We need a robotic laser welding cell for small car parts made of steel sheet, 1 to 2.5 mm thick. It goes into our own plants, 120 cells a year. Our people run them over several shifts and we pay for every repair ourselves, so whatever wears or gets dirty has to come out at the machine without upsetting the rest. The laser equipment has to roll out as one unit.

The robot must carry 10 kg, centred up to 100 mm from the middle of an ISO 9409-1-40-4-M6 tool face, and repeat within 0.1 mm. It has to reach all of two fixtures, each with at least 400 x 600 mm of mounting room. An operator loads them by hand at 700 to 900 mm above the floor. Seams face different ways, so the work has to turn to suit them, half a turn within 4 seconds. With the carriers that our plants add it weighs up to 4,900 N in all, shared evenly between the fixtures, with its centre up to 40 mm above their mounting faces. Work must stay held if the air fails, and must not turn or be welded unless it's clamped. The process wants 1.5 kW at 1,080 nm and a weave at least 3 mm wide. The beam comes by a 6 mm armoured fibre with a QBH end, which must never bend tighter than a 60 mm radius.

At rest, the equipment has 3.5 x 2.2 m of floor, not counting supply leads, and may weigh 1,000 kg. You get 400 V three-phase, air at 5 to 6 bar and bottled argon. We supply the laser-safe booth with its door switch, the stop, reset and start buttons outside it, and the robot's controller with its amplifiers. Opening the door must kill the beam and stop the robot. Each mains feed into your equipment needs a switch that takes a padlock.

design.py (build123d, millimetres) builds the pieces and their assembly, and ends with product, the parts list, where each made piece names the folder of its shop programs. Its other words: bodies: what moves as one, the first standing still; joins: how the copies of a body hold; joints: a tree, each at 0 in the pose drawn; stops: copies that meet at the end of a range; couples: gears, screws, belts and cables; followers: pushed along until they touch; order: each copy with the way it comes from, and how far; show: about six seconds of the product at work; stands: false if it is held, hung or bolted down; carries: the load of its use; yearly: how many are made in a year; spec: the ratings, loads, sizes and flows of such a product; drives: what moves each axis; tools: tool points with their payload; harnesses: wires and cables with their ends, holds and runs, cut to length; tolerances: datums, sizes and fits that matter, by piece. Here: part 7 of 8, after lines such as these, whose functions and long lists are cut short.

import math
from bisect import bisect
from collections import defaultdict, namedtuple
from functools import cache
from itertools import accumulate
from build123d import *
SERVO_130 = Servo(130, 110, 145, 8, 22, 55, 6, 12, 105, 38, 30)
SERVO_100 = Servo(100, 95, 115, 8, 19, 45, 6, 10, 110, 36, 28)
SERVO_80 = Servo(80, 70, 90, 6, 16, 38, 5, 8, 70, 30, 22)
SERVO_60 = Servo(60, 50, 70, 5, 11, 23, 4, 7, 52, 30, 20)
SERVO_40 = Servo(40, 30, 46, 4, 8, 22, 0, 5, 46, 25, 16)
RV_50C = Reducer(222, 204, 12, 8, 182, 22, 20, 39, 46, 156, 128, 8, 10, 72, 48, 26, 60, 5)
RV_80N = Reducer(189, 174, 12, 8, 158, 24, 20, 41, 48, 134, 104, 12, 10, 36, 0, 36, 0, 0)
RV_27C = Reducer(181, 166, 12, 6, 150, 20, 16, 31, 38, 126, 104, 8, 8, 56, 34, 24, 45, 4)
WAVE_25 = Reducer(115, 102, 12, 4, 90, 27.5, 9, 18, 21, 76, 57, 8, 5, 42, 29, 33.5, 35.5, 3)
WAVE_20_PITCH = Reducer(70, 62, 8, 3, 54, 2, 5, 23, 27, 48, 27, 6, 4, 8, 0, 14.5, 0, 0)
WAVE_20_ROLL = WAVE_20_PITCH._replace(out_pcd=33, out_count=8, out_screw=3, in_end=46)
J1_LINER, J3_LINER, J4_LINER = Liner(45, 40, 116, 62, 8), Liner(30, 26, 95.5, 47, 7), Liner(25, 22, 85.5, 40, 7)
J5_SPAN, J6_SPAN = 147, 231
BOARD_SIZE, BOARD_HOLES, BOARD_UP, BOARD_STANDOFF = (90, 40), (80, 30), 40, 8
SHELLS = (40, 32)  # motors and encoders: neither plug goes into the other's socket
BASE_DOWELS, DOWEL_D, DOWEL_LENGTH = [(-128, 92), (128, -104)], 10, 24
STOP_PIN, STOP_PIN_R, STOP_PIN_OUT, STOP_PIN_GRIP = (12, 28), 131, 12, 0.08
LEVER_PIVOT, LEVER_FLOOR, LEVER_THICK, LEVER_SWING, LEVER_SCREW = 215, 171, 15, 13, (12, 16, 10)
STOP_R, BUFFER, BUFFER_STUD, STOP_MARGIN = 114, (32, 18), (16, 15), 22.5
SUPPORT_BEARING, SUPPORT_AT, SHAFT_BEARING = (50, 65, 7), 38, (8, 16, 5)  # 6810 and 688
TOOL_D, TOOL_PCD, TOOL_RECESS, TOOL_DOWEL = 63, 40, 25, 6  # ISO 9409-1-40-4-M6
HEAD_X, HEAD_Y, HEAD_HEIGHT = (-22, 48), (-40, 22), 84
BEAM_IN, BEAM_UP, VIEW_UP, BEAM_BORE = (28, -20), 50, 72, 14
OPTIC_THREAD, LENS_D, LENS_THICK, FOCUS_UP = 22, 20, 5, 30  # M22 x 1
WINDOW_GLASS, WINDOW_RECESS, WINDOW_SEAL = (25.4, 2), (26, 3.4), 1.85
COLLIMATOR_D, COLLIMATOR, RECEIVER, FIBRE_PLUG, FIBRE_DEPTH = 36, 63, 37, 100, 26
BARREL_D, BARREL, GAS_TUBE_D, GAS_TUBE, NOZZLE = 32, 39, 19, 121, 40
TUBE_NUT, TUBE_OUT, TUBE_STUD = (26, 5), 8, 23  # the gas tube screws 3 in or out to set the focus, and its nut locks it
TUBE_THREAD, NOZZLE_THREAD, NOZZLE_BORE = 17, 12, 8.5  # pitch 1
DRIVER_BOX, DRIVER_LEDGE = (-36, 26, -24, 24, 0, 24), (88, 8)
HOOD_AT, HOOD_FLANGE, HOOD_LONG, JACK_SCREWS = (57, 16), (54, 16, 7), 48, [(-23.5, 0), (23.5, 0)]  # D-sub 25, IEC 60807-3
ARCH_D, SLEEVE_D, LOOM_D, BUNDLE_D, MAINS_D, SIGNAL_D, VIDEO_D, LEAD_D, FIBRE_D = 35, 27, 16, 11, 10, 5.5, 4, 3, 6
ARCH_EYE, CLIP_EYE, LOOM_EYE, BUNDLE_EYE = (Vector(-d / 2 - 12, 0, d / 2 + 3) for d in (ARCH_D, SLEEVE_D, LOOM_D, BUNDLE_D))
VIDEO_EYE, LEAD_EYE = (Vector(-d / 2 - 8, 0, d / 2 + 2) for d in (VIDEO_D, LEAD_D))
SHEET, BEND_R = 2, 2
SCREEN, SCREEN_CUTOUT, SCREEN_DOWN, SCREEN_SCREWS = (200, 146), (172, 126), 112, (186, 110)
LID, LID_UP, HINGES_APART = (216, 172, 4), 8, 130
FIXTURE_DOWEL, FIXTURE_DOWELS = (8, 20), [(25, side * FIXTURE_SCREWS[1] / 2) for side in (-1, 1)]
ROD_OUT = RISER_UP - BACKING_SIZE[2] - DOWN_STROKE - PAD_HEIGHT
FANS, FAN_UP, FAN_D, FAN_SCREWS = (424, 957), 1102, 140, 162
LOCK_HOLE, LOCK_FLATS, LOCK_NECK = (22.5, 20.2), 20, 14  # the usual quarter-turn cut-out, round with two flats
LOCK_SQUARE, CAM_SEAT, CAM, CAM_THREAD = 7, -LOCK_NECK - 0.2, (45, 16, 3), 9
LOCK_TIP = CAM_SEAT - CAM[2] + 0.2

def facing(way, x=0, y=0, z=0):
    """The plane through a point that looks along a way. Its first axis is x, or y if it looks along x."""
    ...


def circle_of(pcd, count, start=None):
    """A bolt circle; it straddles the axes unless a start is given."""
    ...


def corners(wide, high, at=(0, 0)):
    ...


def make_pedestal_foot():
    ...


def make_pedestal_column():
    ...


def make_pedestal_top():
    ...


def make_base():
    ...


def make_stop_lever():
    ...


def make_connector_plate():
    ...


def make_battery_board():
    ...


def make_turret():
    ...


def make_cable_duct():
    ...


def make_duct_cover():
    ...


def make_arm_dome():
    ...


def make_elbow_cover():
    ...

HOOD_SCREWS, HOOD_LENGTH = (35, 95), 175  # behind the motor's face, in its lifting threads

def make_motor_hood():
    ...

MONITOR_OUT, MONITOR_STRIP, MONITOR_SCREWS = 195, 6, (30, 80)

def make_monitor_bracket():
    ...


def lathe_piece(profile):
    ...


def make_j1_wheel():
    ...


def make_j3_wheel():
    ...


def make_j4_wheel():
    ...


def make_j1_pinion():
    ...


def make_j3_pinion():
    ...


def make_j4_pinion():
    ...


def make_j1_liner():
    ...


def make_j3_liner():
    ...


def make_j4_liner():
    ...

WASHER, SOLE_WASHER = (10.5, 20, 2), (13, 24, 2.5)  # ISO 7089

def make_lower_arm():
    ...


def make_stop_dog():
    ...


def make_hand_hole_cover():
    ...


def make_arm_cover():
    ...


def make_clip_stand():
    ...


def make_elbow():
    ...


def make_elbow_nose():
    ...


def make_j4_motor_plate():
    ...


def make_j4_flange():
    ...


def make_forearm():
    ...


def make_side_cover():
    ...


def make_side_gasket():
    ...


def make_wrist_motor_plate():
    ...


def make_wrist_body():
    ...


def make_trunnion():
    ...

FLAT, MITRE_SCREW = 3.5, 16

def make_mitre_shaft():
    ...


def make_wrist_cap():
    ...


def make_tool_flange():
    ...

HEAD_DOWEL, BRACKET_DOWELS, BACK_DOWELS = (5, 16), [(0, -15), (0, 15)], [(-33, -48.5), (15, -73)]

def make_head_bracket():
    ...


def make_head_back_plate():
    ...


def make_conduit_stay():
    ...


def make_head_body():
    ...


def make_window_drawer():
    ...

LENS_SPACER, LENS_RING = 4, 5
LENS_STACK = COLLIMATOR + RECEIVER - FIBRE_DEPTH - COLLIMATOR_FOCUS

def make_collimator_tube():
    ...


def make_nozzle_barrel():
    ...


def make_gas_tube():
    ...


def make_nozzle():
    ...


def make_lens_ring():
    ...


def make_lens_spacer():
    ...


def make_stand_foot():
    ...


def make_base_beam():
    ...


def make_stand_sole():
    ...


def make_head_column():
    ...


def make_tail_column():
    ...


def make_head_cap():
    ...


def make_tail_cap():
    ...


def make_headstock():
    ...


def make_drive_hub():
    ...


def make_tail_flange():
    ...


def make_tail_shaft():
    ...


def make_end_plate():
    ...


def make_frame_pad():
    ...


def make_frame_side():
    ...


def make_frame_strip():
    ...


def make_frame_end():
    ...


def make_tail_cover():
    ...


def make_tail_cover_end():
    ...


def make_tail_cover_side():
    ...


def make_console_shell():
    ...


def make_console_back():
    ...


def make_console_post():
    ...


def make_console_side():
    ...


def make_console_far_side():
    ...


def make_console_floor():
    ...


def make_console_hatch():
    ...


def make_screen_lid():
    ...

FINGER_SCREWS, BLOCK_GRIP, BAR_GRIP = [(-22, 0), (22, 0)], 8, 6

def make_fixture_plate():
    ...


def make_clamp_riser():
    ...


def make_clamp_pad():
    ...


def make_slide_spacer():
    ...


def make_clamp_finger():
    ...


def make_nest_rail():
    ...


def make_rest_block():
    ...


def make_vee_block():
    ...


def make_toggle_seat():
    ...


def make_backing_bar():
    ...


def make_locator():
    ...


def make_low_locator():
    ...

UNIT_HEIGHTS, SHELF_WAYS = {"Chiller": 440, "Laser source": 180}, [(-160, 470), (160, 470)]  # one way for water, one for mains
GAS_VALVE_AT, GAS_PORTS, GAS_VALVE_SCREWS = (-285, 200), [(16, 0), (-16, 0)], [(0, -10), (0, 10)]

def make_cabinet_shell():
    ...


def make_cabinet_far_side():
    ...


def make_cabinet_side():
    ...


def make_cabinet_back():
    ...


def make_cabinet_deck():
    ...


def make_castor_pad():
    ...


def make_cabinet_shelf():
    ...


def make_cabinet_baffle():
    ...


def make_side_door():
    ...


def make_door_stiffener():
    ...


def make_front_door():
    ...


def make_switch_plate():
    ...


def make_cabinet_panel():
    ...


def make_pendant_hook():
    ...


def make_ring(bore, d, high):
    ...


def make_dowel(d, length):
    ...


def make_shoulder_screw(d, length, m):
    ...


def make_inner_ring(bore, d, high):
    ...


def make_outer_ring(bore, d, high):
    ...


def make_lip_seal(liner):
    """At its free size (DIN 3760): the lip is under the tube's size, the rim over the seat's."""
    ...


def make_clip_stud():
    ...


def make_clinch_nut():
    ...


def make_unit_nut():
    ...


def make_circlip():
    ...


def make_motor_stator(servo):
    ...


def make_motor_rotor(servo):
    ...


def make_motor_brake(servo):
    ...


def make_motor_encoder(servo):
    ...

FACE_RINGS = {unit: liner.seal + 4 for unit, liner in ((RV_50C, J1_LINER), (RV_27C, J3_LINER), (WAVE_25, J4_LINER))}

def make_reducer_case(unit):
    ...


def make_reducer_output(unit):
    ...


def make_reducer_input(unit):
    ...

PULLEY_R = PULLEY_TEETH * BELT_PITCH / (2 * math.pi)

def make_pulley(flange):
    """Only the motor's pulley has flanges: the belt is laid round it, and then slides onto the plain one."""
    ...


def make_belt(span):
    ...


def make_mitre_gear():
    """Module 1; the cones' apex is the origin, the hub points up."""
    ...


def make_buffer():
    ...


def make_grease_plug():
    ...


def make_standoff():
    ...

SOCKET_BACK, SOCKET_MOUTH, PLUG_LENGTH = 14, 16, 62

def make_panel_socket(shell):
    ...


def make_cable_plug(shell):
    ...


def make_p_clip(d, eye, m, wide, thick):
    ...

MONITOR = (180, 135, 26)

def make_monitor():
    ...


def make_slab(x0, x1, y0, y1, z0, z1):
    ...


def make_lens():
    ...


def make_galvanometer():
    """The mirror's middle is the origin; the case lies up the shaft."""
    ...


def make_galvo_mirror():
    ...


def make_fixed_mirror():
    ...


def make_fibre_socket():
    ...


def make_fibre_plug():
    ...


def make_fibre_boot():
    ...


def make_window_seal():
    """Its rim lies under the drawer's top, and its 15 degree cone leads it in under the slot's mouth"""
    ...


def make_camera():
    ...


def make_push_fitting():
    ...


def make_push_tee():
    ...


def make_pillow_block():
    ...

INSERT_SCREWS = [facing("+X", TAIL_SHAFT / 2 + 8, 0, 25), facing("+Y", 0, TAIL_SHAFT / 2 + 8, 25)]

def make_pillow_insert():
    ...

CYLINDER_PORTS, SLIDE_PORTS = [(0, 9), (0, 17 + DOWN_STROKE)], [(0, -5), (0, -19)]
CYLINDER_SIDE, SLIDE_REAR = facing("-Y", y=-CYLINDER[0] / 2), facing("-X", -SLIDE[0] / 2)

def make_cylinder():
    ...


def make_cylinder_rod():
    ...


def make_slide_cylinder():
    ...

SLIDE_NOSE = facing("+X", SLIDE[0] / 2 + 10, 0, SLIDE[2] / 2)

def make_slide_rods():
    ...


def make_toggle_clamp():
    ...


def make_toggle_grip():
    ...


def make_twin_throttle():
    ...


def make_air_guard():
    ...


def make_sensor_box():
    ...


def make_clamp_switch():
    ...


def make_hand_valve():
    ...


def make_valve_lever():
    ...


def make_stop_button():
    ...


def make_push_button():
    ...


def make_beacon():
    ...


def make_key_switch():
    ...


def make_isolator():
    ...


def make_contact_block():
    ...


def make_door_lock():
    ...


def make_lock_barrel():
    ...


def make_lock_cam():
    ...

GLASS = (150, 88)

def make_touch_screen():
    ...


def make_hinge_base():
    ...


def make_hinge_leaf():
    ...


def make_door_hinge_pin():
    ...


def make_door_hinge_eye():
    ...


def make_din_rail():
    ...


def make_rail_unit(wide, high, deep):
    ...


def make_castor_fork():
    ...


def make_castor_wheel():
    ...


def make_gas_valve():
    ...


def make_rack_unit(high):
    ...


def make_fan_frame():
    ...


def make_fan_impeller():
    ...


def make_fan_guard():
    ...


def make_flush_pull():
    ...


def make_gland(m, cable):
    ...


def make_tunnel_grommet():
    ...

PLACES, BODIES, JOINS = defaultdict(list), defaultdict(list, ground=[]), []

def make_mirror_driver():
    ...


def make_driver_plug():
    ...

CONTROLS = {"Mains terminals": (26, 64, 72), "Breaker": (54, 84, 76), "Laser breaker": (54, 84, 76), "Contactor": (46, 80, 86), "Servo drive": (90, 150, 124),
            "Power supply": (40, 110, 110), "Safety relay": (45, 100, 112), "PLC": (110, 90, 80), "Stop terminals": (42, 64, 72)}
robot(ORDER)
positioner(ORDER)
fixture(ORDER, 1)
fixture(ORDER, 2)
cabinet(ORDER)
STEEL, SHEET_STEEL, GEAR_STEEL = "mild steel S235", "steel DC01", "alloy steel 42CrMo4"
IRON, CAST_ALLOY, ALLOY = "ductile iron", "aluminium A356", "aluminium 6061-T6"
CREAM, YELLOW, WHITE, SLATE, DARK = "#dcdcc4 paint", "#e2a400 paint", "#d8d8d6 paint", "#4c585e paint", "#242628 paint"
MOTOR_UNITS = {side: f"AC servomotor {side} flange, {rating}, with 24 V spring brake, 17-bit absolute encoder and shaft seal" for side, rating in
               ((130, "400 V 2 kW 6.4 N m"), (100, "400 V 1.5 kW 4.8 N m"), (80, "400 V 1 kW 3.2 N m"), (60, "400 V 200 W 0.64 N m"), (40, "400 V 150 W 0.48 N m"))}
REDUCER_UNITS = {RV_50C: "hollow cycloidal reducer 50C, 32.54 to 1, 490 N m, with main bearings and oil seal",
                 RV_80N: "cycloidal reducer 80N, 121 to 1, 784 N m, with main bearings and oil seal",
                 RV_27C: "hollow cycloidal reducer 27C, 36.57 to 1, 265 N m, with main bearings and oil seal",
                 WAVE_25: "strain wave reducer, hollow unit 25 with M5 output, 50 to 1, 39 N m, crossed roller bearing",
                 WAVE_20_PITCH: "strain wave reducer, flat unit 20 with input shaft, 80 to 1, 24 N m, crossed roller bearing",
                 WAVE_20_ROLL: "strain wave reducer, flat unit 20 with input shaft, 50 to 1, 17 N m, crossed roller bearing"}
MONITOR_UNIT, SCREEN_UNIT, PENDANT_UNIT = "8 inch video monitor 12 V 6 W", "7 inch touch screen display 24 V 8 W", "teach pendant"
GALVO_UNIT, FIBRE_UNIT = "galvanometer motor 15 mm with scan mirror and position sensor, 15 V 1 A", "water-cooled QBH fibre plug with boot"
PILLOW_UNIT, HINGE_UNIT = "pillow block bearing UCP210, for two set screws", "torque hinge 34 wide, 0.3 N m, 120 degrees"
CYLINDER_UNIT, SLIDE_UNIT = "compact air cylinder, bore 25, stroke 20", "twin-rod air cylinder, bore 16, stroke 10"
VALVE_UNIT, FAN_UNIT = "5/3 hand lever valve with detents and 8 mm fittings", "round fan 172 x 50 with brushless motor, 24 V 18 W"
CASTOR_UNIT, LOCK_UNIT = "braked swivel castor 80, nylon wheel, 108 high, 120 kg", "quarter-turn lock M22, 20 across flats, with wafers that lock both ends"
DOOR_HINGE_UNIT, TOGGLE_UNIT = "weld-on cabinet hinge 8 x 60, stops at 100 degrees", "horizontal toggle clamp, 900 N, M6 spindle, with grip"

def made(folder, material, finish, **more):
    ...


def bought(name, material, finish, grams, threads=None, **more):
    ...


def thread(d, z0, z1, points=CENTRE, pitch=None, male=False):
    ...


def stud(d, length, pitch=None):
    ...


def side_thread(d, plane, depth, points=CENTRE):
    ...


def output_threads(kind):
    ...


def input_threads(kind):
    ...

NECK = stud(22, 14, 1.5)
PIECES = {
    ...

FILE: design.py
    "Clamp finger": made("clamp_finger", "steel C45", "blackened steel"),
    "Tail flange": made("tail_flange", STEEL, "blackened steel"),
    "Tail shaft": made("tail_shaft", STEEL, "blackened steel"),
    "Head bracket": made("head_bracket", ALLOY, "aluminium"),
    "Head back plate": made("head_back_plate", ALLOY, "aluminium"),
    "Fixture plate": made("fixture_plate", ALLOY, "aluminium"),
    "Clamp riser": made("clamp_riser", ALLOY, "aluminium"),
    "Slide spacer": made("slide_spacer", ALLOY, "aluminium"),
    "Nest rail": made("nest_rail", ALLOY, "aluminium"),
    "Rest block": made("rest_block", ALLOY, "#7c8084 anodised aluminium"),
    "Head body": made("head_body", ALLOY, "aluminium", threads=thread(OPTIC_THREAD, 0, 7, pitch=1) + thread(OPTIC_THREAD, FOCUS_UP - 6, FOCUS_UP, pitch=1) + thread(OPTIC_THREAD, HEAD_HEIGHT, HEAD_HEIGHT - 10, [BEAM_IN], pitch=1)),
    "Window drawer": made("window_drawer", ALLOY, "#5a6690 anodised aluminium"),
    "Collimator tube": made("collimator_tube", ALLOY, "#3d434c anodised aluminium", threads=stud(OPTIC_THREAD, 8, 1) + thread(OPTIC_THREAD, COLLIMATOR, LENS_STACK - 1, pitch=1)),
    "Nozzle barrel": made("nozzle_barrel", ALLOY, "aluminium", threads=stud(OPTIC_THREAD, 7, 1) + thread(TUBE_THREAD, BARREL, BARREL - 19, pitch=1)),
    "Gas tube": made("gas_tube", "stainless steel 304", "stainless steel", threads=stud(TUBE_THREAD, TUBE_STUD, 1) + thread(NOZZLE_THREAD, GAS_TUBE, GAS_TUBE - 14, pitch=1)),
    "Nozzle": made("nozzle", "copper", "copper", threads=stud(NOZZLE_THREAD, NOZZLE_THREAD, 1)),
    "Lens ring": made("lens_ring", ALLOY, "aluminium", threads=stud(OPTIC_THREAD, -LENS_RING, 1)),
    "Lens spacer": made("lens_spacer", ALLOY, "aluminium"),
    "Clamp pad": made("clamp_pad", "steel C45", "blackened steel", threads=stud(5, 7)),
    "Backing bar": made("backing_bar", "copper", "nickel"),
    "Stand foot": made("stand_foot", STEEL, WHITE),
    "Stand sole": made("stand_sole", STEEL, WHITE),
    "Head column": made("head_column", STEEL, WHITE),
    "Tail column": made("tail_column", STEEL, WHITE),
    "Head cap": made("head_cap", STEEL, WHITE),
    "Tail cap": made("tail_cap", STEEL, WHITE),
    "Headstock": made("headstock", STEEL, WHITE),
    "Cabinet deck": made("cabinet_deck", STEEL, WHITE),
    "Cabinet shelf": made("cabinet_shelf", STEEL, WHITE),
    "End plate": made("end_plate", STEEL, DARK),
    "Frame side": made("frame_side", STEEL, YELLOW),
    "Frame end": made("frame_end", STEEL, YELLOW),
    "Frame pad": made("frame_pad", STEEL, YELLOW),
    "Frame strip": made("frame_strip", STEEL, "steel"),
    "Tail cover": made("tail_cover", SHEET_STEEL, YELLOW),
    "Tail cover end": made("tail_cover_end", SHEET_STEEL, YELLOW),
    "Tail cover side": made("tail_cover_side", SHEET_STEEL, YELLOW),
    "Console shell": made("console_shell", SHEET_STEEL, YELLOW),
    "Console back": made("console_back", SHEET_STEEL, YELLOW),
    "Console side": made("console_side", SHEET_STEEL, YELLOW),
    "Console post": made("console_post", STEEL, YELLOW),
    "Console floor": made("console_floor", SHEET_STEEL, YELLOW),
    "Console hatch": made("console_hatch", SHEET_STEEL, YELLOW),
    "Screen lid": made("screen_lid", "acrylic", "clear"),
    "Cabinet shell": made("cabinet_shell", SHEET_STEEL, WHITE),
    "Cabinet side": made("cabinet_side", SHEET_STEEL, WHITE),
    "Cabinet far side": made("cabinet_far_side", SHEET_STEEL, WHITE),
    "Cabinet back": made("cabinet_back", SHEET_STEEL, WHITE),
    "Cabinet baffle": made("cabinet_baffle", SHEET_STEEL, WHITE),
    "Pendant hook": made("pendant_hook", SHEET_STEEL, WHITE),
    "Side door": made("side_door", SHEET_STEEL, SLATE),
    "Door stiffener": made("door_stiffener", SHEET_STEEL, SLATE),
    "Front door": made("front_door", SHEET_STEEL, SLATE),
    "Cabinet panel": made("cabinet_panel", SHEET_STEEL, SLATE),
    "Switch plate": made("switch_plate", SHEET_STEEL, DARK),
    "Console far side": made("console_far_side", SHEET_STEEL, YELLOW),
    "Low locator": made("low_locator", "steel C45", "blackened steel"),
    "Base beam": made("base_beam", STEEL, WHITE),
    "Clip stand": made("clip_stand", STEEL, CREAM),
    "Vee block": made("vee_block", ALLOY, "aluminium"),
    "Toggle seat": made("toggle_seat", ALLOY, "#7c8084 anodised aluminium"),
    "Castor pad": made("castor_pad", STEEL, WHITE),
    "Motor 130 stator": bought(MOTOR_UNITS[130], "aluminium", "black paint", 4900, side_thread(6, facing("-X", -SERVO_130.side / 2), 10, [(0, z) for z in HOOD_SCREWS])),
    "Motor 130 rotor": bought(MOTOR_UNITS[130], "steel", "steel", 1900),
    "Motor 130 brake": bought(MOTOR_UNITS[130], "steel", "dark grey paint", 1400),
    "Motor 130 encoder": bought(MOTOR_UNITS[130], "PBT", "black plastic", 200),
    "Motor 100 stator": bought(MOTOR_UNITS[100], "aluminium", "black paint", 3500),
    "Motor 100 rotor": bought(MOTOR_UNITS[100], "steel", "steel", 1200),
    "Motor 100 brake": bought(MOTOR_UNITS[100], "steel", "dark grey paint", 900),
    "Motor 100 encoder": bought(MOTOR_UNITS[100], "PBT", "black plastic", 200),
    "Motor 80 stator": bought(MOTOR_UNITS[80], "aluminium", "black paint", 1900),
    "Motor 80 rotor": bought(MOTOR_UNITS[80], "steel", "steel", 650),
    "Motor 80 brake": bought(MOTOR_UNITS[80], "steel", "dark grey paint", 600),
    "Motor 80 encoder": bought(MOTOR_UNITS[80], "PBT", "black plastic", 100),
    "Motor 60 stator": bought(MOTOR_UNITS[60], "aluminium", "black paint", 720),
    "Motor 60 rotor": bought(MOTOR_UNITS[60], "steel", "steel", 250),
    "Motor 60 brake": bought(MOTOR_UNITS[60], "steel", "dark grey paint", 350),
    "Motor 60 encoder": bought(MOTOR_UNITS[60], "PBT", "black plastic", 60),
    "Motor 40 stator": bought(MOTOR_UNITS[40], "aluminium", "black paint", 380),
    "Motor 40 rotor": bought(MOTOR_UNITS[40], "steel", "steel", 110),
    "Motor 40 brake": bought(MOTOR_UNITS[40], "steel", "dark grey paint", 180),
    "Motor 40 encoder": bought(MOTOR_UNITS[40], "PBT", "black plastic", 30),
    "Reducer 50C case": bought(REDUCER_UNITS[RV_50C], "alloy steel", "blackened steel", 6000),
    "Reducer 50C output": bought(REDUCER_UNITS[RV_50C], "alloy steel", "steel", 7400, output_threads(RV_50C)),
    "Reducer 50C input": bought(REDUCER_UNITS[RV_50C], "alloy steel", "steel", 1200, input_threads(RV_50C)),
    "Reducer 80N case": bought(REDUCER_UNITS[RV_80N], "alloy steel", "blackened steel", 3700),
    "Reducer 80N output": bought(REDUCER_UNITS[RV_80N], "alloy steel", "steel", 5200, output_threads(RV_80N)),
    "Reducer 80N input": bought(REDUCER_UNITS[RV_80N], "alloy steel", "steel", 400),
    "Reducer 27C case": bought(REDUCER_UNITS[RV_27C], "alloy steel", "blackened steel", 3600),
    "Reducer 27C output": bought(REDUCER_UNITS[RV_27C], "alloy steel", "steel", 4200, output_threads(RV_27C)),
    "Reducer 27C input": bought(REDUCER_UNITS[RV_27C], "alloy steel", "steel", 700, input_threads(RV_27C)),
    "Wave unit 25 case": bought(REDUCER_UNITS[WAVE_25], "alloy steel", "blackened steel", 900),
    "Wave unit 25 output": bought(REDUCER_UNITS[WAVE_25], "alloy steel", "steel", 900, output_threads(WAVE_25)),
    "Wave unit 25 input": bought(REDUCER_UNITS[WAVE_25], "alloy steel", "steel", 280, input_threads(WAVE_25)),
    "Wave unit J5 case": bought(REDUCER_UNITS[WAVE_20_PITCH], "alloy steel", "blackened steel", 185),
    "Wave unit J5 output": bought(REDUCER_UNITS[WAVE_20_PITCH], "alloy steel", "steel", 300, output_threads(WAVE_20_PITCH)),
    "Wave unit J5 input": bought(REDUCER_UNITS[WAVE_20_PITCH], "alloy steel", "steel", 17),
    "Wave unit J6 case": bought(REDUCER_UNITS[WAVE_20_ROLL], "alloy steel", "blackened steel", 185),
    "Wave unit J6 output": bought(REDUCER_UNITS[WAVE_20_ROLL], "alloy steel", "steel", 300, output_threads(WAVE_20_ROLL)),
    "Wave unit J6 input": bought(REDUCER_UNITS[WAVE_20_ROLL], "alloy steel", "steel", 29),
    "Lip seal 45": bought("shaft seal 45x62x8 NBR", "rubber NBR", "black rubber", 18),
    "Lip seal 30": bought("shaft seal 30x47x7 NBR", "rubber NBR", "black rubber", 11),
    "Lip seal 25": bought("shaft seal 25x40x7 NBR", "rubber NBR", "black rubber", 9),
    "Bearing 688 outer": bought("ball bearing 688-2RS C3, 8 x 16 x 5", "bearing steel", "steel", 2.6),
    "Bearing 688 inner": bought("ball bearing 688-2RS C3, 8 x 16 x 5", "bearing steel", "steel", 1.4),
    "Bearing 6810 outer": bought("ball bearing 6810-2RS C3, 50 x 65 x 7", "bearing steel", "steel", 30),
    "Bearing 6810 inner": bought("ball bearing 6810-2RS C3, 50 x 65 x 7", "bearing steel", "steel", 22),
    "Circlip": bought("external circlip DIN 471, 50 x 2", "spring steel", "blackened steel", 10, flexible=True),
    "Spacer ring": bought("spacer sleeve 8 x 10.4 x 3", "steel", "steel", 1),
    "Pulley": bought("timing pulley HTD 3M, 30 teeth, 9 mm belt, bore 8, hubless, flanged", "aluminium", "aluminium", 18, side_thread(4, facing("+X", PULLEY_R - 2), PULLEY_R - 6)),
    "Plain pulley": bought("timing pulley HTD 3M, 30 teeth, 9 mm belt, bore 8, hubless, no flanges", "aluminium", "aluminium", 17, side_thread(4, facing("+X", PULLEY_R - 2), PULLEY_R - 6)),
    "J5 belt": bought("timing belt HTD 384-3M-9", "rubber", "black rubber", 8, flexible=True),
    "J6 belt": bought("timing belt HTD 552-3M-9", "rubber", "black rubber", 11, flexible=True),
    "Mitre gear": bought("hardened mitre gear, module 1, 20 teeth, bore 8", "alloy steel", "blackened steel", 16, side_thread(4, facing("+X", 8, 0, MITRE_SCREW), 4)),
    "Buffer": bought("urethane-sleeved stop pin 32 x 18, 24 mm steel core with M16 stud", "polyurethane", "yellow plastic", 95, stud(*BUFFER_STUD)),
    "Grease plug": bought("screw plug M6", "steel", "zinc steel", 3, stud(6, 7)),
    "Standoff": bought("hexagon standoff M3 x 8, male and female", "brass", "brass", 2, stud(3, 3) + thread(3, BOARD_STANDOFF, 2)),
    "Dowel": {"bought": "ISO2338 6x12"},
    "Washer M10": {"bought": "ISO7089 M10"},
    "Washer M12": {"bought": "ISO7089 M12", "finish": "blackened steel"},
    "Head dowel": {"bought": "ISO2338 5x16"},
    "Fixture dowel": {"bought": "ISO2338 8x20"},
    "Large dowel": {"bought": "ISO2338 10x24"},
    "Stop pin": bought("heavy coiled pin ISO 8748, 12 x 28", "spring steel", "blackened steel", 20),
    "Shoulder screw": bought("shoulder screw ISO 7379, 12 x 16, M10", "alloy steel", "blackened steel", 40, stud(LEVER_SCREW[2], 16)),
    "Panel socket": bought("circular panel socket, shell 40, solder contacts, 400 V 16 A", "aluminium", "aluminium", 110, stud(40, -SOCKET_MOUTH, 1.5)),
    "Cable plug": bought("circular cable plug, shell 40, keyed, 400 V 16 A", "aluminium", "grey plastic", 160, thread(40, 6, SOCKET_MOUTH, pitch=1.5)),
    "Encoder socket": bought("circular panel socket, shell 32, solder contacts, 60 V 3 A", "aluminium", "aluminium", 70, stud(SHELLS[1], -SOCKET_MOUTH, 1.5)),
    "Encoder plug": bought("circular cable plug, shell 32, keyed, 60 V 3 A", "aluminium", "grey plastic", 100, thread(SHELLS[1], 6, SOCKET_MOUTH, pitch=1.5)),
    "Hose clip": bought("rubber-lined P-clip 27", "steel", "zinc steel", 25),
    "Conduit clip": bought("rubber-lined P-clip 35", "steel", "#6a6e72 plastic", 40),
    "Loom clip": bought("rubber-lined P-clip 16", "steel", "zinc steel", 16),
    "Bundle clip": bought("rubber-lined P-clip 11", "steel", "zinc steel", 12),
    "Cable clip": bought("P-clip 4", "PA6", "black plastic", 0.5),
    "Lead clip": bought("P-clip 3", "stainless steel", "stainless steel", 2),
    "Clinch nut": {"bought": "CLINCH M4"},
    "Clinch nut M6": {"bought": "CLINCH M6"},
    "Monitor": bought(MONITOR_UNIT, "ABS", "black plastic", 550, thread(6, 0, 10, [(0, y) for y in MONITOR_SCREWS])),
    "Monitor glass": bought(MONITOR_UNIT, "glass", "#454b52 plastic", 50),
    "Mirror driver": bought("two-axis galvanometer driver 24 V 2 A, with a 12 V 1 A outlet", "aluminium", "#2f3644 paint", 160,
                            side_thread(3, facing("+Z", *HOOD_AT, DRIVER_LEDGE[1]), 6, JACK_SCREWS)),
    "Driver plug": bought("D-sub 25 plug with a metal hood", "zinc", "aluminium", 60),
    "Galvanometer": bought(GALVO_UNIT, "steel", "aluminium", 45),
    "Galvo mirror": bought(GALVO_UNIT, "glass", "chrome", 5),
    "Fixed mirror": bought("dichroic silica mirror 12 x 14 for 1080 nm, clear to the eye, on a 15 mm plug", "aluminium", "chrome", 7),
    "Viewing mirror": bought("silvered mirror 12 x 14 on a 15 mm plug", "aluminium", "chrome", 7),
    "Focus lens": bought("fused silica lens 20, f 250, coated for 1080 nm", "glass", "clear", 4),
    "Collimator lens": bought("fused silica lens 20, f 100, coated for 1080 nm", "glass", "clear", 4),
    "Window": bought("fused silica protective window 25.4 x 2", "glass", "clear", 2.2),
    "Window seal": bought("PTFE-faced press-in seal for a 25.4 protective window", "rubber FKM", "white plastic", 0.8),
    "Tube nut": bought("knurled lock nut M17 x 1", "stainless steel", "stainless steel", 12, thread(TUBE_THREAD, 0, TUBE_NUT[1], pitch=1)),
    "Fibre socket": bought("QBH bayonet socket with lock and interlock contact", "aluminium", "#3d434c paint", 240, stud(OPTIC_THREAD, 10, 1)),
    "Fibre plug": bought(FIBRE_UNIT, "stainless steel", "stainless steel", 260),
    "Fibre boot": bought(FIBRE_UNIT, "PA6", "grey plastic", 3),
    "Camera": bought("right-angle seam camera with lens, 12 V 2 W", "aluminium", "light grey paint", 220),
    "Push fitting": bought("push-in fitting M5, 6 mm tube", "brass", "nickel", 6, stud(5, 4)),
    "Push tee": bought("push-in branch tee M5, 8 mm tube", "PBT", "black plastic", 9, stud(5, 4)),
    "Pillow block": bought(PILLOW_UNIT, "cast iron", "dark green paint", 2100),
    "Pillow insert": bought(PILLOW_UNIT, "bearing steel", "steel", 420, [t for seat in INSERT_SCREWS for t in side_thread(8, seat.offset(-2), 6)]),
    "Cylinder": bought(CYLINDER_UNIT, "aluminium", "aluminium", 130, side_thread(5, CYLINDER_SIDE, 5, CYLINDER_PORTS)),
    "Cylinder rod": bought(CYLINDER_UNIT, "steel", "chrome", 30, thread(5, -ROD_OUT, 8 - ROD_OUT)),
    "Slide cylinder": bought(SLIDE_UNIT, "aluminium", "aluminium", 170, side_thread(5, SLIDE_REAR, 5, SLIDE_PORTS)),
    "Slide rods": bought(SLIDE_UNIT, "steel", "chrome", 80, side_thread(4, SLIDE_NOSE, 8, FINGER_SCREWS)),
    "Hand valve": bought(VALVE_UNIT, "aluminium", "aluminium", 190),
    "Twin throttle": bought("twin in-line flow control valve on a foot, 8 mm push-in fittings", "PBT", "black plastic", 60),
    "Toggle clamp": bought(TOGGLE_UNIT, "steel", "zinc steel", 115),
    "Toggle grip": bought(TOGGLE_UNIT, "PVC", "black plastic", 12),
    "Valve lever": bought(VALVE_UNIT, "PA6", "black plastic", 20),
    "Air guard": bought("non-return valve on a foot, 8 mm fittings", "aluminium", "aluminium", 150),
    "Clamp switch": bought("plug-in pressure switch for 8 mm push-in fittings, shuts over 4.5 bar, 24 V, with lead", "PBT", "black plastic", 12),
    "Sensor box": bought("two-way M8 sensor distributor with lead, 24 V", "PBT", "black plastic", 45),
    "DIN rail": bought("DIN rail TH35 x 7.5, 260 long", "steel", "zinc steel", 85),
    "Mains terminals": bought("rail terminal block with touch cover, 3 poles and earth, 400 V 24 A, earthed to the rail", "PA6 V0", "grey plastic", 80),
    "Stop terminals": bought("rail terminal block, two tiers of 8 poles, 24 V", "PA6 V0", "grey plastic", 60),
    "Breaker": bought("circuit breaker, 3 poles, 400 V C10", "PA6 V0", "white plastic", 350),
    "Contactor": bought("contactor 400 V 12 A, 24 V coil, with mirror contact", "PA6 V0", "grey plastic", 480),
    "Servo drive": bought("servo drive 400 V 2 kW, 18 A peak, 24 V logic, with STO, 630 V motor terminals of 7.62 pitch, separate brake terminals and 3.6 V encoder cell, rail clip", "PC V0", "black plastic", 1700),
    "Power supply": bought("rail power supply 400 V to 24 V 5 A", "aluminium", "aluminium", 650),
    "Safety relay": bought("safety relay 24 V, five two-channel inputs, key input, monitored reset, feedback loop, prompt and delayed outputs", "PA6 V0", "yellow plastic", 350),
    "PLC": bought("PLC 24 V, 14 inputs, 10 outputs, two fieldbus ports", "PC V0", "dark grey plastic", 420),
    "Touch screen": bought(SCREEN_UNIT, "ABS", "#55575a plastic", 520, thread(4, 0, 6.5, corners(*SCREEN_SCREWS))),
    "Touch glass": bought(SCREEN_UNIT, "glass", "#6f726e plastic", 40),
    "Stop button": bought("emergency stop head 22 mm, 40 mushroom, twist release", "PA6", "#b8322f plastic", 45, NECK),
    "Push button": bought("push button head 22 mm, green", "PA6", "#0f8a55 plastic", 20, NECK),
    "Key switch": bought("key selector head 22 mm, two positions, key free in both", "zinc", "chrome", 60, NECK),
    "Isolator": bought("main switch head 22 mm with locating lug, takes a padlock when off", "PA6", "black plastic", 70, NECK),
    "Beacon": bought("LED beacon 24 V 2 W, 22 mm neck", "PC", "orange plastic", 70, NECK),
    "Contact block": bought("fixing collar with two contacts, 22 mm, 240 V 6 A", "PA6 V0", "black plastic", 35, thread(22, -SHEET, -15, pitch=1.5)),
    "Earth stud": bought("weld stud M6 x 12 with earthing flange", "steel", "copper", 4, thread(6, 12, 0, male=True)),
    "Earth nut": bought("serrated flange nut M6", "steel", "zinc steel", 3, thread(6, 0, 6)),
    "Weld stud": bought("weld stud M4 x 10", "steel", "copper", 1, thread(4, 10, 0, male=True)),
    "Clip stud": bought("large-flange weld stud M4 x 10", "steel", "copper", 2, thread(4, 10, 0, male=True)),
    "Switch block": bought("fixing collar with 3-pole switch-disconnector, 400 V 20 A, shrouded terminals", "PA6 V0", "black plastic", 70, thread(22, -SHEET, -15, pitch=1.5)),
    "Door lock": bought(LOCK_UNIT, "zinc", "chrome", 28, stud(22, LOCK_NECK, 1.5)),
    "Lock barrel": bought(LOCK_UNIT, "zinc", "chrome", 18, thread(5, LOCK_TIP, LOCK_TIP + CAM_THREAD)),
    "Lock cam": bought("flat cam 45 for a quarter-turn lock, square 7", "steel", "zinc steel", 20),
    "Ring nut": bought("ring nut M22 x 1.5", "brass", "chrome", 12, thread(22, 0, 6, pitch=1.5)),
    "Gas valve": bought("2/2 solenoid valve 24 V 5 W, normally shut, 3 mm seat, 6 mm push-in fittings", "brass", "nickel", 260, thread(4, 0, 8, GAS_VALVE_SCREWS)),
    "Laser breaker": bought("circuit breaker, 3 poles, 400 V C16", "PA6 V0", "white plastic", 350),
    "Hinge base": bought(HINGE_UNIT, "stainless steel", "stainless steel", 25),
    "Hinge leaf": bought(HINGE_UNIT, "stainless steel", "stainless steel", 15),
    "Door hinge pin": bought(DOOR_HINGE_UNIT, "steel", WHITE, 45),
    "Door hinge eye": bought(DOOR_HINGE_UNIT, "steel", SLATE, 9),
    "Castor fork": bought(CASTOR_UNIT, "steel", "zinc steel", 300),
    "Castor wheel": bought(CASTOR_UNIT, "PA6", "grey plastic", 130),
    "Chiller": bought("two-circuit water chiller 400 V 2 kW, with flow and temperature contact", "steel", "white paint", 55000),
    "Laser source": bought("fibre laser source 400 V, 1.5 kW beam at 1080 nm, with gas valve and 24 V supply", "steel", "black paint", 45000),
    "Fan frame": bought(FAN_UNIT, "aluminium", "black paint", 600, thread(4, 0, -8, circle_of(FAN_SCREWS, 4))),
    "Fan impeller": bought(FAN_UNIT, "PBT", "#5d7f70 plastic", 180),
    "Fan guard": bought("finger guard for a 172 fan", "steel", "black paint", 70),
    "Flush pull": bought("snap-in flush pull 134 x 48", "ABS", "light grey plastic", 25),
    "Tunnel grommet": bought("split sealing grommet 44, for two cables of 7.5 and two of 5", "rubber NBR", "black rubber", 18),
    "Signal gland": bought("cable gland M12", "PA6", "black plastic", 4, stud(12, 12, 1.5)),
    "Signal gland nut": bought("lock nut M12 x 1.5", "PA6", "black plastic", 1, thread(12, 0, 6, pitch=1.5)),
    "Hose grommet": bought("grommet 18, for 11", "rubber NBR", "black rubber", 1.8),
    "Tube plug": bought("blanking plug for 8 mm push-in fittings", "PBT", "black plastic", 1),
    "Mains gland": bought("cable gland M20", "PA6", "black plastic", 10, stud(20, 12, 1.5)),
    "Mains gland nut": bought("lock nut M20 x 1.5", "PA6", "black plastic", 2, thread(20, 0, 6, pitch=1.5)),
    "Gland": bought("split cable gland M40", "PA6", "black plastic", 45, stud(40, 12, 1.5)),
    "Gland nut": bought("split lock nut M40 x 1.5", "PA6", "black plastic", 8, thread(40, 0, 6, pitch=1.5)),
    "Pendant": bought(PENDANT_UNIT, "ABS", "#d6d4c4 plastic", 1200),
    "Pendant glass": bought(PENDANT_UNIT, "glass", "#55625f plastic", 40),
    "Pendant stop": bought(PENDANT_UNIT, "PA6", "#b8322f plastic", 15),
    "Pendant selector": bought(PENDANT_UNIT, "PA6", "black plastic", 6),
    "Button screw M4x6": {"bought": "ISO7380 M4x6", "finish": "blackened steel"},
    "Button screw M4x8": {"bought": "ISO7380 M4x8", "finish": "zinc steel"},
    "Button screw M4x25": {"bought": "ISO7380 M4x25", "finish": "blackened steel"},
    "Button screw M5x8": {"bought": "ISO7380 M5x8", "finish": "zinc steel"},
    "Button screw M5x10": {"bought": "ISO7380 M5x10", "finish": "zinc steel"},
    "Button screw M5x40": {"bought": "ISO7380 M5x40", "finish": "zinc steel"},
    "Button screw M6x10": {"bought": "ISO7380 M6x10", "finish": "zinc steel"},
    "Button screw M6x12": {"bought": "ISO7380 M6x12", "finish": "zinc steel"},
    "Button screw M6x14": {"bought": "ISO7380 M6x14", "finish": "zinc steel"},
    "Cap screw M3x6": {"bought": "ISO4762 M3x6", "finish": "blackened steel"},
    "Cap screw M3x8": {"bought": "ISO4762 M3x8", "finish": "blackened steel"},
    "Cap screw M3x10": {"bought": "ISO4762 M3x10", "finish": "blackened steel"},
    "Cap screw M3x12": {"bought": "ISO4762 M3x12", "finish": "blackened steel"},
    "Cap screw M3x20": {"bought": "ISO4762 M3x20", "finish": "blackened steel"},
    "Cap screw M3x25": {"bought": "ISO4762 M3x25", "finish": "blackened steel"},
    "Cap screw M4x10": {"bought": "ISO4762 M4x10", "finish": "blackened steel"},
    "Cap screw M4x12": {"bought": "ISO4762 M4x12", "finish": "blackened steel"},
    "Cap screw M4x16": {"bought": "ISO4762 M4x16", "finish": "blackened steel"},
    "Cap screw M4x20": {"bought": "ISO4762 M4x20", "finish": "blackened steel"},
    "Cap screw M4x30": {"bought": "ISO4762 M4x30", "finish": "blackened steel"},
    "Cap screw M5x12": {"bought": "ISO4762 M5x12", "finish": "blackened steel"},
    "Cap screw M5x16": {"bought": "ISO4762 M5x16", "finish": "blackened steel"},
    "Cap screw M5x20": {"bought": "ISO4762 M5x20", "finish": "blackened steel"},
    "Cap screw M5x25": {"bought": "ISO4762 M5x25", "finish": "blackened steel"},
    "Cap screw M5x45": {"bought": "ISO4762 M5x45", "finish": "blackened steel"},
    "Cap screw M5x50": {"bought": "ISO4762 M5x50", "finish": "zinc steel"},
    "Cap screw M6x12": {"bought": "ISO4762 M6x12", "finish": "blackened steel"},
    "Cap screw M6x20": {"bought": "ISO4762 M6x20", "finish": "blackened steel"},
    "Cap screw M6x30": {"bought": "ISO4762 M6x30", "finish": "blackened steel"},
    "Cap screw M8x20": {"bought": "ISO4762 M8x20", "finish": "blackened steel"},
    "Cap screw M8x25": {"bought": "ISO4762 M8x25", "finish": "blackened steel"},
    "Cap screw M8x30": {"bought": "ISO4762 M8x30", "finish": "blackened steel"},
    "Cap screw M8x35": {"bought": "ISO4762 M8x35", "finish": "blackened steel"},
    "Cap screw M10x30": {"bought": "ISO4762 M10x30", "finish": "blackened steel"},
    "Cap screw M10x35": {"bought": "ISO4762 M10x35", "finish": "blackened steel"},
    "Cap screw M12x25": {"bought": "ISO4762 M12x25", "finish": "blackened steel"},
    "Cap screw M12x40": {"bought": "ISO4762 M12x40", "finish": "blackened steel"},
    "Hex bolt M8x10": {"bought": "ISO4017 M8x10", "finish": "blackened steel"},
    "Hex bolt M12x35": {"bought": "ISO4017 M12x35", "finish": "blackened steel"},
    "Hex bolt M16x40": {"bought": "ISO4017 M16x40", "finish": "blackened steel"},
    "Hex bolt M16x50": {"bought": "ISO4017 M16x50", "finish": "blackened steel"},
    "Lock nut M4": {"bought": "ISO10511 M4", "finish": "zinc steel"},
    "Lock nut M5": {"bought": "ISO7040 M5", "finish": "zinc steel"},
    "Lock nut M12": {"bought": "ISO7040 M12", "finish": "zinc steel"},
    "O-ring 147": {"bought": "ORING 147x2", "material": "rubber NBR", "finish": "black rubber"},
    "O-ring 155": {"bought": "ORING 155x2", "material": "rubber NBR", "finish": "black rubber"},
    "O-ring 179": {"bought": "ORING 179x2", "material": "rubber NBR", "finish": "black rubber"},
    "O-ring 44": {"bought": "ORING 44x2", "material": "rubber NBR", "finish": "black rubber"},
    "O-ring 51": {"bought": "ORING 51x2", "material": "rubber NBR", "finish": "black rubber"},
    "O-ring 66": {"bought": "ORING 66x2", "material": "rubber NBR", "finish": "black rubber"},
    "O-ring 87": {"bought": "ORING 87x2", "material": "rubber NBR", "finish": "black rubber"},
    "Set screw M4x4": {"bought": "ISO4026 M4x4", "finish": "blackened steel"},
    "Set screw M4x8": {"bought": "ISO4026 M4x8", "finish": "blackened steel"},
    "Set screw M8x8": {"bought": "ISO4026 M8x8", "finish": "blackened steel"},
}


def copies(name, piece):
    return [place * piece for place in PLACES[name]]


if __name__ == "__main__":
    assembly = Compound(children=[
        *copies("Pedestal foot", make_pedestal_foot()),  # Pedestal foot
        *copies("Pedestal column", make_pedestal_column()),  # Pedestal column
        *copies("Pedestal top", make_pedestal_top()),  # Pedestal top
        *copies("Base", make_base()),  # Base
        *copies("Turret", make_turret()),  # Turret
        *copies("Lower arm", make_lower_arm()),  # Lower arm
        *copies("Elbow", make_elbow()),  # Elbow
        *copies("Forearm", make_forearm()),  # Forearm
        *copies("Wrist body", make_wrist_body()),  # Wrist body
        *copies("Cable duct", make_cable_duct()),  # Cable duct
        *copies("Duct cover", make_duct_cover()),  # Duct cover
        *copies("Arm dome", make_arm_dome()),  # Arm dome
        *copies("Elbow cover", make_elbow_cover()),  # Elbow cover
        *copies("Elbow nose", make_elbow_nose()),  # Elbow nose
        *copies("J4 flange", make_j4_flange()),  # J4 flange
        *copies("Side cover", make_side_cover()),  # Side cover
        *copies("Wrist cap", make_wrist_cap()),  # Wrist cap
        *copies("Connector plate", make_connector_plate()),  # Connector plate
        *copies("Arm cover", make_arm_cover()),  # Arm cover
        *copies("Hand hole cover", make_hand_hole_cover()),  # Hand hole cover
        *copies("Motor hood", make_motor_hood()),  # Motor hood
        *copies("Monitor bracket", make_monitor_bracket()),  # Monitor bracket
        *copies("Conduit stay", make_conduit_stay()),  # Conduit stay
        *copies("Wrist motor plate", make_wrist_motor_plate()),  # Wrist motor plate
        *copies("Battery board", make_battery_board()),  # Battery board
        *copies("J1 wheel", make_j1_wheel()),  # J1 wheel
        *copies("J3 wheel", make_j3_wheel()),  # J3 wheel
        *copies("J4 wheel", make_j4_wheel()),  # J4 wheel
        *copies("J1 pinion", make_j1_pinion()),  # J1 pinion
        *copies("J3 pinion", make_j3_pinion()),  # J3 pinion
        *copies("J4 pinion", make_j4_pinion()),  # J4 pinion
        *copies("J1 liner", make_j1_liner()),  # J1 liner
        *copies("J3 liner", make_j3_liner()),  # J3 liner
        *copies("J4 liner", make_j4_liner()),  # J4 liner
        *copies("J4 motor plate", make_j4_motor_plate()),  # J4 motor plate
        *copies("Side gasket", make_side_gasket()),  # Side gasket
        *copies("Trunnion", make_trunnion()),  # Trunnion
        *copies("Mitre shaft", make_mitre_shaft()),  # Mitre shaft
        *copies("Tool flange", make_tool_flange()),  # Tool flange
        *copies("Stop lever", make_stop_lever()),  # Stop lever
        *copies("Stop dog", make_stop_dog()),  # Stop dog
        *copies("Drive hub", make_drive_hub()),  # Drive hub
        *copies("Locator", make_locator()),  # Locator
        *copies("Clamp finger", make_clamp_finger()),  # Clamp finger
        *copies("Tail flange", make_tail_flange()),  # Tail flange
        *copies("Tail shaft", make_tail_shaft()),  # Tail shaft
        *copies("Head bracket", make_head_bracket()),  # Head bracket
        *copies("Head back plate", make_head_back_plate()),  # Head back plate
        *copies("Fixture plate", make_fixture_plate()),  # Fixture plate
        *copies("Clamp riser", make_clamp_riser()),  # Clamp riser
        *copies("Slide spacer", make_slide_spacer()),  # Slide spacer
        *copies("Nest rail", make_nest_rail()),  # Nest rail
        *copies("Rest block", make_rest_block()),  # Rest block
        *copies("Head body", make_head_body()),  # Head body
        *copies("Window drawer", make_window_drawer()),  # Window drawer
        *copies("Collimator tube", make_collimator_tube()),  # Collimator tube
        *copies("Nozzle barrel", make_nozzle_barrel()),  # Nozzle barrel
        *copies("Gas tube", make_gas_tube()),  # Gas tube
        *copies("Nozzle", make_nozzle()),  # Nozzle
        *copies("Lens ring", make_lens_ring()),  # Lens ring
        *copies("Lens spacer", make_lens_spacer()),  # Lens spacer
        *copies("Clamp pad", make_clamp_pad()),  # Clamp pad
        *copies("Backing bar", make_backing_bar()),  # Backing bar
        *copies("Stand foot", make_stand_foot()),  # Stand foot
        *copies("Stand sole", make_stand_sole()),  # Stand sole
        *copies("Head column", make_head_column()),  # Head column
        *copies("Tail column", make_tail_column()),  # Tail column
        *copies("Head cap", make_head_cap()),  # Head cap
        *copies("Tail cap", make_tail_cap()),  # Tail cap
        *copies("Headstock", make_headstock()),  # Headstock
        *copies("Cabinet deck", make_cabinet_deck()),  # Cabinet deck
        *copies("Cabinet shelf", make_cabinet_shelf()),  # Cabinet shelf
        *copies("End plate", make_end_plate()),  # End plate
        *copies("Frame side", make_frame_side()),  # Frame side
        *copies("Frame end", make_frame_end()),  # Frame end
        *copies("Frame pad", make_frame_pad()),  # Frame pad
        *copies("Frame strip", make_frame_strip()),  # Frame strip
        *copies("Tail cover", make_tail_cover()),  # Tail cover
        *copies("Tail cover end", make_tail_cover_end()),  # Tail cover end
        *copies("Tail cover side", make_tail_cover_side()),  # Tail cover side
        *copies("Console shell", make_console_shell()),  # Console shell
        *copies("Console back", make_console_back()),  # Console back
        *copies("Console side", make_console_side()),  # Console side
        *copies("Console post", make_console_post()),  # Console post
        *copies("Console floor", make_console_floor()),  # Console floor
        *copies("Console hatch", make_console_hatch()),  # Console hatch
        *copies("Screen lid", make_screen_lid()),  # Screen lid
        *copies("Cabinet shell", make_cabinet_shell()),  # Cabinet shell
        *copies("Cabinet side", make_cabinet_side()),  # Cabinet side
        *copies("Cabinet far side", make_cabinet_far_side()),  # Cabinet far side

        *copies("Cabinet back", make_cabinet_back()),  # Cabinet back
        *copies("Cabinet baffle", make_cabinet_baffle()),  # Cabinet baffle
        *copies("Pendant hook", make_pendant_hook()),  # Pendant hook
        *copies("Side door", make_side_door()),  # Side door
        *copies("Door stiffener", make_door_stiffener()),  # Door stiffener
        *copies("Front door", make_front_door()),  # Front door
        *copies("Cabinet panel", make_cabinet_panel()),  # Cabinet panel
        *copies("Switch plate", make_switch_plate()),  # Switch plate
        *copies("Console far side", make_console_far_side()),  # Console far side
        *copies("Low locator", make_low_locator()),  # Low locator
        *copies("Base beam", make_base_beam()),  # Base beam
        *copies("Clip stand", make_clip_stand()),  # Clip stand
        *copies("Vee block", make_vee_block()),  # Vee block
        *copies("Toggle seat", make_toggle_seat()),  # Toggle seat
        *copies("Castor pad", make_castor_pad()),  # Castor pad
        *copies("Motor 130 stator", make_motor_stator(SERVO_130)),  # Motor 130 stator
        *copies("Motor 130 rotor", make_motor_rotor(SERVO_130)),  # Motor 130 rotor
        *copies("Motor 130 brake", make_motor_brake(SERVO_130)),  # Motor 130 brake
        *copies("Motor 130 encoder", make_motor_encoder(SERVO_130)),  # Motor 130 encoder
        *copies("Motor 100 stator", make_motor_stator(SERVO_100)),  # Motor 100 stator
        *copies("Motor 100 rotor", make_motor_rotor(SERVO_100)),  # Motor 100 rotor
        *copies("Motor 100 brake", make_motor_brake(SERVO_100)),  # Motor 100 brake
        *copies("Motor 100 encoder", make_motor_encoder(SERVO_100)),  # Motor 100 encoder
        *copies("Motor 80 stator", make_motor_stator(SERVO_80)),  # Motor 80 stator
        *copies("Motor 80 rotor", make_motor_rotor(SERVO_80)),  # Motor 80 rotor
        *copies("Motor 80 brake", make_motor_brake(SERVO_80)),  # Motor 80 brake
        *copies("Motor 80 encoder", make_motor_encoder(SERVO_80)),  # Motor 80 encoder
        *copies("Motor 60 stator", make_motor_stator(SERVO_60)),  # Motor 60 stator
        *copies("Motor 60 rotor", make_motor_rotor(SERVO_60)),  # Motor 60 rotor
        *copies("Motor 60 brake", make_motor_brake(SERVO_60)),  # Motor 60 brake
        *copies("Motor 60 encoder", make_motor_encoder(SERVO_60)),  # Motor 60 encoder
        *copies("Motor 40 stator", make_motor_stator(SERVO_40)),  # Motor 40 stator
        *copies("Motor 40 rotor", make_motor_rotor(SERVO_40)),  # Motor 40 rotor
        *copies("Motor 40 brake", make_motor_brake(SERVO_40)),  # Motor 40 brake
        *copies("Motor 40 encoder", make_motor_encoder(SERVO_40)),  # Motor 40 encoder
        *copies("Reducer 50C case", make_reducer_case(RV_50C)),  # Reducer 50C case
        *copies("Reducer 50C output", make_reducer_output(RV_50C)),  # Reducer 50C output
        *copies("Reducer 50C input", make_reducer_input(RV_50C)),  # Reducer 50C input
        *copies("Reducer 80N case", make_reducer_case(RV_80N)),  # Reducer 80N case
        *copies("Reducer 80N output", make_reducer_output(RV_80N)),  # Reducer 80N output
        *copies("Reducer 80N input", make_reducer_input(RV_80N)),  # Reducer 80N input
        *copies("Reducer 27C case", make_reducer_case(RV_27C)),  # Reducer 27C case
        *copies("Reducer 27C output", make_reducer_output(RV_27C)),  # Reducer 27C output
        *copies("Reducer 27C input", make_reducer_input(RV_27C)),  # Reducer 27C input
        *copies("Wave unit 25 case", make_reducer_case(WAVE_25)),  # Wave unit 25 case
        *copies("Wave unit 25 output", make_reducer_output(WAVE_25)),  # Wave unit 25 output
        *copies("Wave unit 25 input", make_reducer_input(WAVE_25)),  # Wave unit 25 input
        *copies("Wave unit J5 case", make_reducer_case(WAVE_20_PITCH)),  # Wave unit J5 case
        *copies("Wave unit J5 output", make_reducer_output(WAVE_20_PITCH)),  # Wave unit J5 output
        *copies("Wave unit J5 input", make_reducer_input(WAVE_20_PITCH)),  # Wave unit J5 input
        *copies("Wave unit J6 case", make_reducer_case(WAVE_20_ROLL)),  # Wave unit J6 case
        *copies("Wave unit J6 output", make_reducer_output(WAVE_20_ROLL)),  # Wave unit J6 output
        *copies("Wave unit J6 input", make_reducer_input(WAVE_20_ROLL)),  # Wave unit J6 input
        *copies("Lip seal 45", make_lip_seal(J1_LINER)),  # Lip seal 45
        *copies("Lip seal 30", make_lip_seal(J3_LINER)),  # Lip seal 30
        *copies("Lip seal 25", make_lip_seal(J4_LINER)),  # Lip seal 25
        *copies("Bearing 688 outer", make_outer_ring(*SHAFT_BEARING)),  # Bearing 688 outer
        *copies("Bearing 688 inner", make_inner_ring(*SHAFT_BEARING)),  # Bearing 688 inner
        *copies("Bearing 6810 outer", make_outer_ring(*SUPPORT_BEARING)),  # Bearing 6810 outer
        *copies("Bearing 6810 inner", make_inner_ring(*SUPPORT_BEARING)),  # Bearing 6810 inner
        *copies("Circlip", make_circlip()),  # Circlip
        *copies("Spacer ring", make_ring(8.1, 10.4, 3)),  # Spacer ring
        *copies("Pulley", make_pulley(1)),  # Pulley
        *copies("Plain pulley", make_pulley(0)),  # Plain pulley
        *copies("J5 belt", make_belt(J5_SPAN)),  # J5 belt
        *copies("J6 belt", make_belt(J6_SPAN)),  # J6 belt
        *copies("Mitre gear", make_mitre_gear()),  # Mitre gear
        *copies("Buffer", make_buffer()),  # Buffer
        *copies("Grease plug", make_grease_plug()),  # Grease plug
        *copies("Standoff", make_standoff()),  # Standoff
        *copies("Dowel", make_ring(0, TOOL_DOWEL, 12)),  # Dowel
        *copies("Washer M10", make_ring(*WASHER)),  # Washer M10
        *copies("Washer M12", make_ring(*SOLE_WASHER)),  # Washer M12
        *copies("Head dowel", make_dowel(*HEAD_DOWEL)),  # Head dowel
        *copies("Fixture dowel", make_dowel(*FIXTURE_DOWEL)),  # Fixture dowel
        *copies("Large dowel", make_dowel(DOWEL_D, DOWEL_LENGTH)),  # Large dowel
        *copies("Stop pin", make_dowel(STOP_PIN[0] + STOP_PIN_GRIP, STOP_PIN[1])),  # Stop pin
        *copies("Shoulder screw", make_shoulder_screw(*LEVER_SCREW)),  # Shoulder screw
        *copies("Panel socket", make_panel_socket(SHELLS[0])),  # Panel socket
        *copies("Cable plug", make_cable_plug(SHELLS[0])),  # Cable plug
        *copies("Encoder socket", make_panel_socket(SHELLS[1])),  # Encoder socket
        *copies("Encoder plug", make_cable_plug(SHELLS[1])),  # Encoder plug
        *copies("Hose clip", make_p_clip(SLEEVE_D, CLIP_EYE, 6, 16, 2)),  # Hose clip
        *copies("Conduit clip", make_p_clip(ARCH_D, ARCH_EYE, 6, 20, 2)),  # Conduit clip
        *copies("Loom clip", make_p_clip(LOOM_D, LOOM_EYE, 4, 14, 2)),  # Loom clip
        *copies("Bundle clip", make_p_clip(BUNDLE_D, BUNDLE_EYE, 4, 14, 2)),  # Bundle clip
        *copies("Cable clip", make_p_clip(VIDEO_D, VIDEO_EYE, 4, 10, 1)),  # Cable clip
        *copies("Lead clip", make_p_clip(LEAD_D, LEAD_EYE, 4, 10, 1)),  # Lead clip
        *copies("Clinch nut", make_clinch_nut()),  # Clinch nut
        *copies("Clinch nut M6", make_unit_nut()),  # Clinch nut M6
        *copies("Monitor", make_monitor()),  # Monitor
        *copies("Monitor glass", make_slab(1.5, MONITOR[0] - 21.5, -0.5, MONITOR[1] - 23.5, MONITOR[2] - 2, MONITOR[2] - 1)),  # Monitor glass
        *copies("Mirror driver", make_mirror_driver()),  # Mirror driver
        *copies("Driver plug", make_driver_plug()),  # Driver plug
        *copies("Galvanometer", make_galvanometer()),  # Galvanometer
        *copies("Galvo mirror", make_galvo_mirror()),  # Galvo mirror
        *copies("Fixed mirror", make_fixed_mirror()),  # Fixed mirror
        *copies("Viewing mirror", make_fixed_mirror()),  # Viewing mirror
        *copies("Focus lens", make_lens()),  # Focus lens
        *copies("Collimator lens", make_lens()),  # Collimator lens
        *copies("Window", make_ring(0, *WINDOW_GLASS)),  # Window
        *copies("Window seal", make_window_seal()),  # Window seal
        *copies("Tube nut", make_ring(TUBE_THREAD, *TUBE_NUT)),  # Tube nut
        *copies("Fibre socket", make_fibre_socket()),  # Fibre socket
        *copies("Fibre plug", make_fibre_plug()),  # Fibre plug
        *copies("Fibre boot", make_fibre_boot()),  # Fibre boot
        *copies("Camera", make_camera()),  # Camera
        *copies("Push fitting", make_push_fitting()),  # Push fitting
        *copies("Push tee", make_push_tee()),  # Push tee
        *copies("Pillow block", make_pillow_block()),  # Pillow block
        *copies("Pillow insert", make_pillow_insert()),  # Pillow insert
        *copies("Cylinder", make_cylinder()),  # Cylinder
        *copies("Cylinder rod", make_cylinder_rod()),  # Cylinder rod
        *copies("Slide cylinder", make_slide_cylinder()),  # Slide cylinder
        *copies("Slide rods", make_slide_rods()),  # Slide rods
        *copies("Hand valve", make_hand_valve()),  # Hand valve
        *copies("Twin throttle", make_twin_throttle()),  # Twin throttle
        *copies("Toggle clamp", make_toggle_clamp()),  # Toggle clamp
        *copies("Toggle grip", make_toggle_grip()),  # Toggle grip
        *copies("Valve lever", make_valve_lever()),  # Valve lever
        *copies("Air guard", make_air_guard()),  # Air guard
        *copies("Clamp switch", make_clamp_switch()),  # Clamp switch
        *copies("Sensor box", make_sensor_box()),  # Sensor box
        *copies("DIN rail", make_din_rail()),  # DIN rail
        *copies("Mains terminals", make_rail_unit(*CONTROLS["Mains terminals"])),  # Mains terminals
        *copies("Stop terminals", make_rail_unit(*CONTROLS["Stop terminals"])),  # Stop terminals
        *copies("Breaker", make_rail_unit(*CONTROLS["Breaker"])),  # Breaker
        *copies("Contactor", make_rail_unit(*CONTROLS["Contactor"])),  # Contactor
        *copies("Servo drive", make_rail_unit(*CONTROLS["Servo drive"])),  # Servo drive
        *copies("Power supply", make_rail_unit(*CONTROLS["Power supply"])),  # Power supply
        *copies("Safety relay", make_rail_unit(*CONTROLS["Safety relay"])),  # Safety relay
        *copies("PLC", make_rail_unit(*CONTROLS["PLC"])),  # PLC
        *copies("Touch screen", make_touch_screen()),  # Touch screen
        *copies("Touch glass", make_slab(1.5 - GLASS[0] / 2, GLASS[0] / 2 - 1.5, 7.5 - GLASS[1] / 2, 4.5 + GLASS[1] / 2, LID_UP - 2, LID_UP - 1)),  # Touch glass
        *copies("Stop button", make_stop_button()),  # Stop button
        *copies("Push button", make_push_button()),  # Push button
        *copies("Key switch", make_key_switch()),  # Key switch
        *copies("Isolator", make_isolator()),  # Isolator
        *copies("Beacon", make_beacon()),  # Beacon
        *copies("Contact block", make_contact_block()),  # Contact block
        *copies("Earth stud", lathe_piece([(0, -2), (8, -2), (8, 0), (3, 0), (3, 12), (0, 12)])),  # Earth stud
        *copies("Earth nut", make_ring(6, 11, 6)),  # Earth nut
        *copies("Weld stud", make_ring(0, 4, 10)),  # Weld stud
        *copies("Clip stud", make_clip_stud()),  # Clip stud
        *copies("Switch block", make_contact_block()),  # Switch block
        *copies("Door lock", make_door_lock()),  # Door lock
        *copies("Lock barrel", make_lock_barrel()),  # Lock barrel
        *copies("Lock cam", make_lock_cam()),  # Lock cam
        *copies("Ring nut", make_ring(22, 28, 6)),  # Ring nut
        *copies("Gas valve", make_gas_valve()),  # Gas valve
        *copies("Laser breaker", make_rail_unit(*CONTROLS["Laser breaker"])),  # Laser breaker
        *copies("Hinge base", make_hinge_base()),  # Hinge base
        *copies("Hinge leaf", make_hinge_leaf()),  # Hinge leaf
        *copies("Door hinge pin", make_door_hinge_pin()),  # Door hinge pin
        *copies("Door hinge eye", make_door_hinge_eye()),  # Door hinge eye
        *copies("Castor fork", make_castor_fork()),  # Castor fork
        *copies("Castor wheel", make_castor_wheel()),  # Castor wheel
        *copies("Chiller", make_rack_unit(UNIT_HEIGHTS["Chiller"])),  # Chiller
        *copies("Laser source", make_rack_unit(UNIT_HEIGHTS["Laser source"])),  # Laser source
        *copies("Fan frame", make_fan_frame()),  # Fan frame
        *copies("Fan impeller", make_fan_impeller()),  # Fan impeller
        *copies("Fan guard", make_fan_guard()),  # Fan guard
        *copies("Flush pull", make_flush_pull()),  # Flush pull
        *copies("Tunnel grommet", make_tunnel_grommet()),  # Tunnel grommet
        *copies("Signal gland", make_gland(12, SIGNAL_D)),  # Signal gland
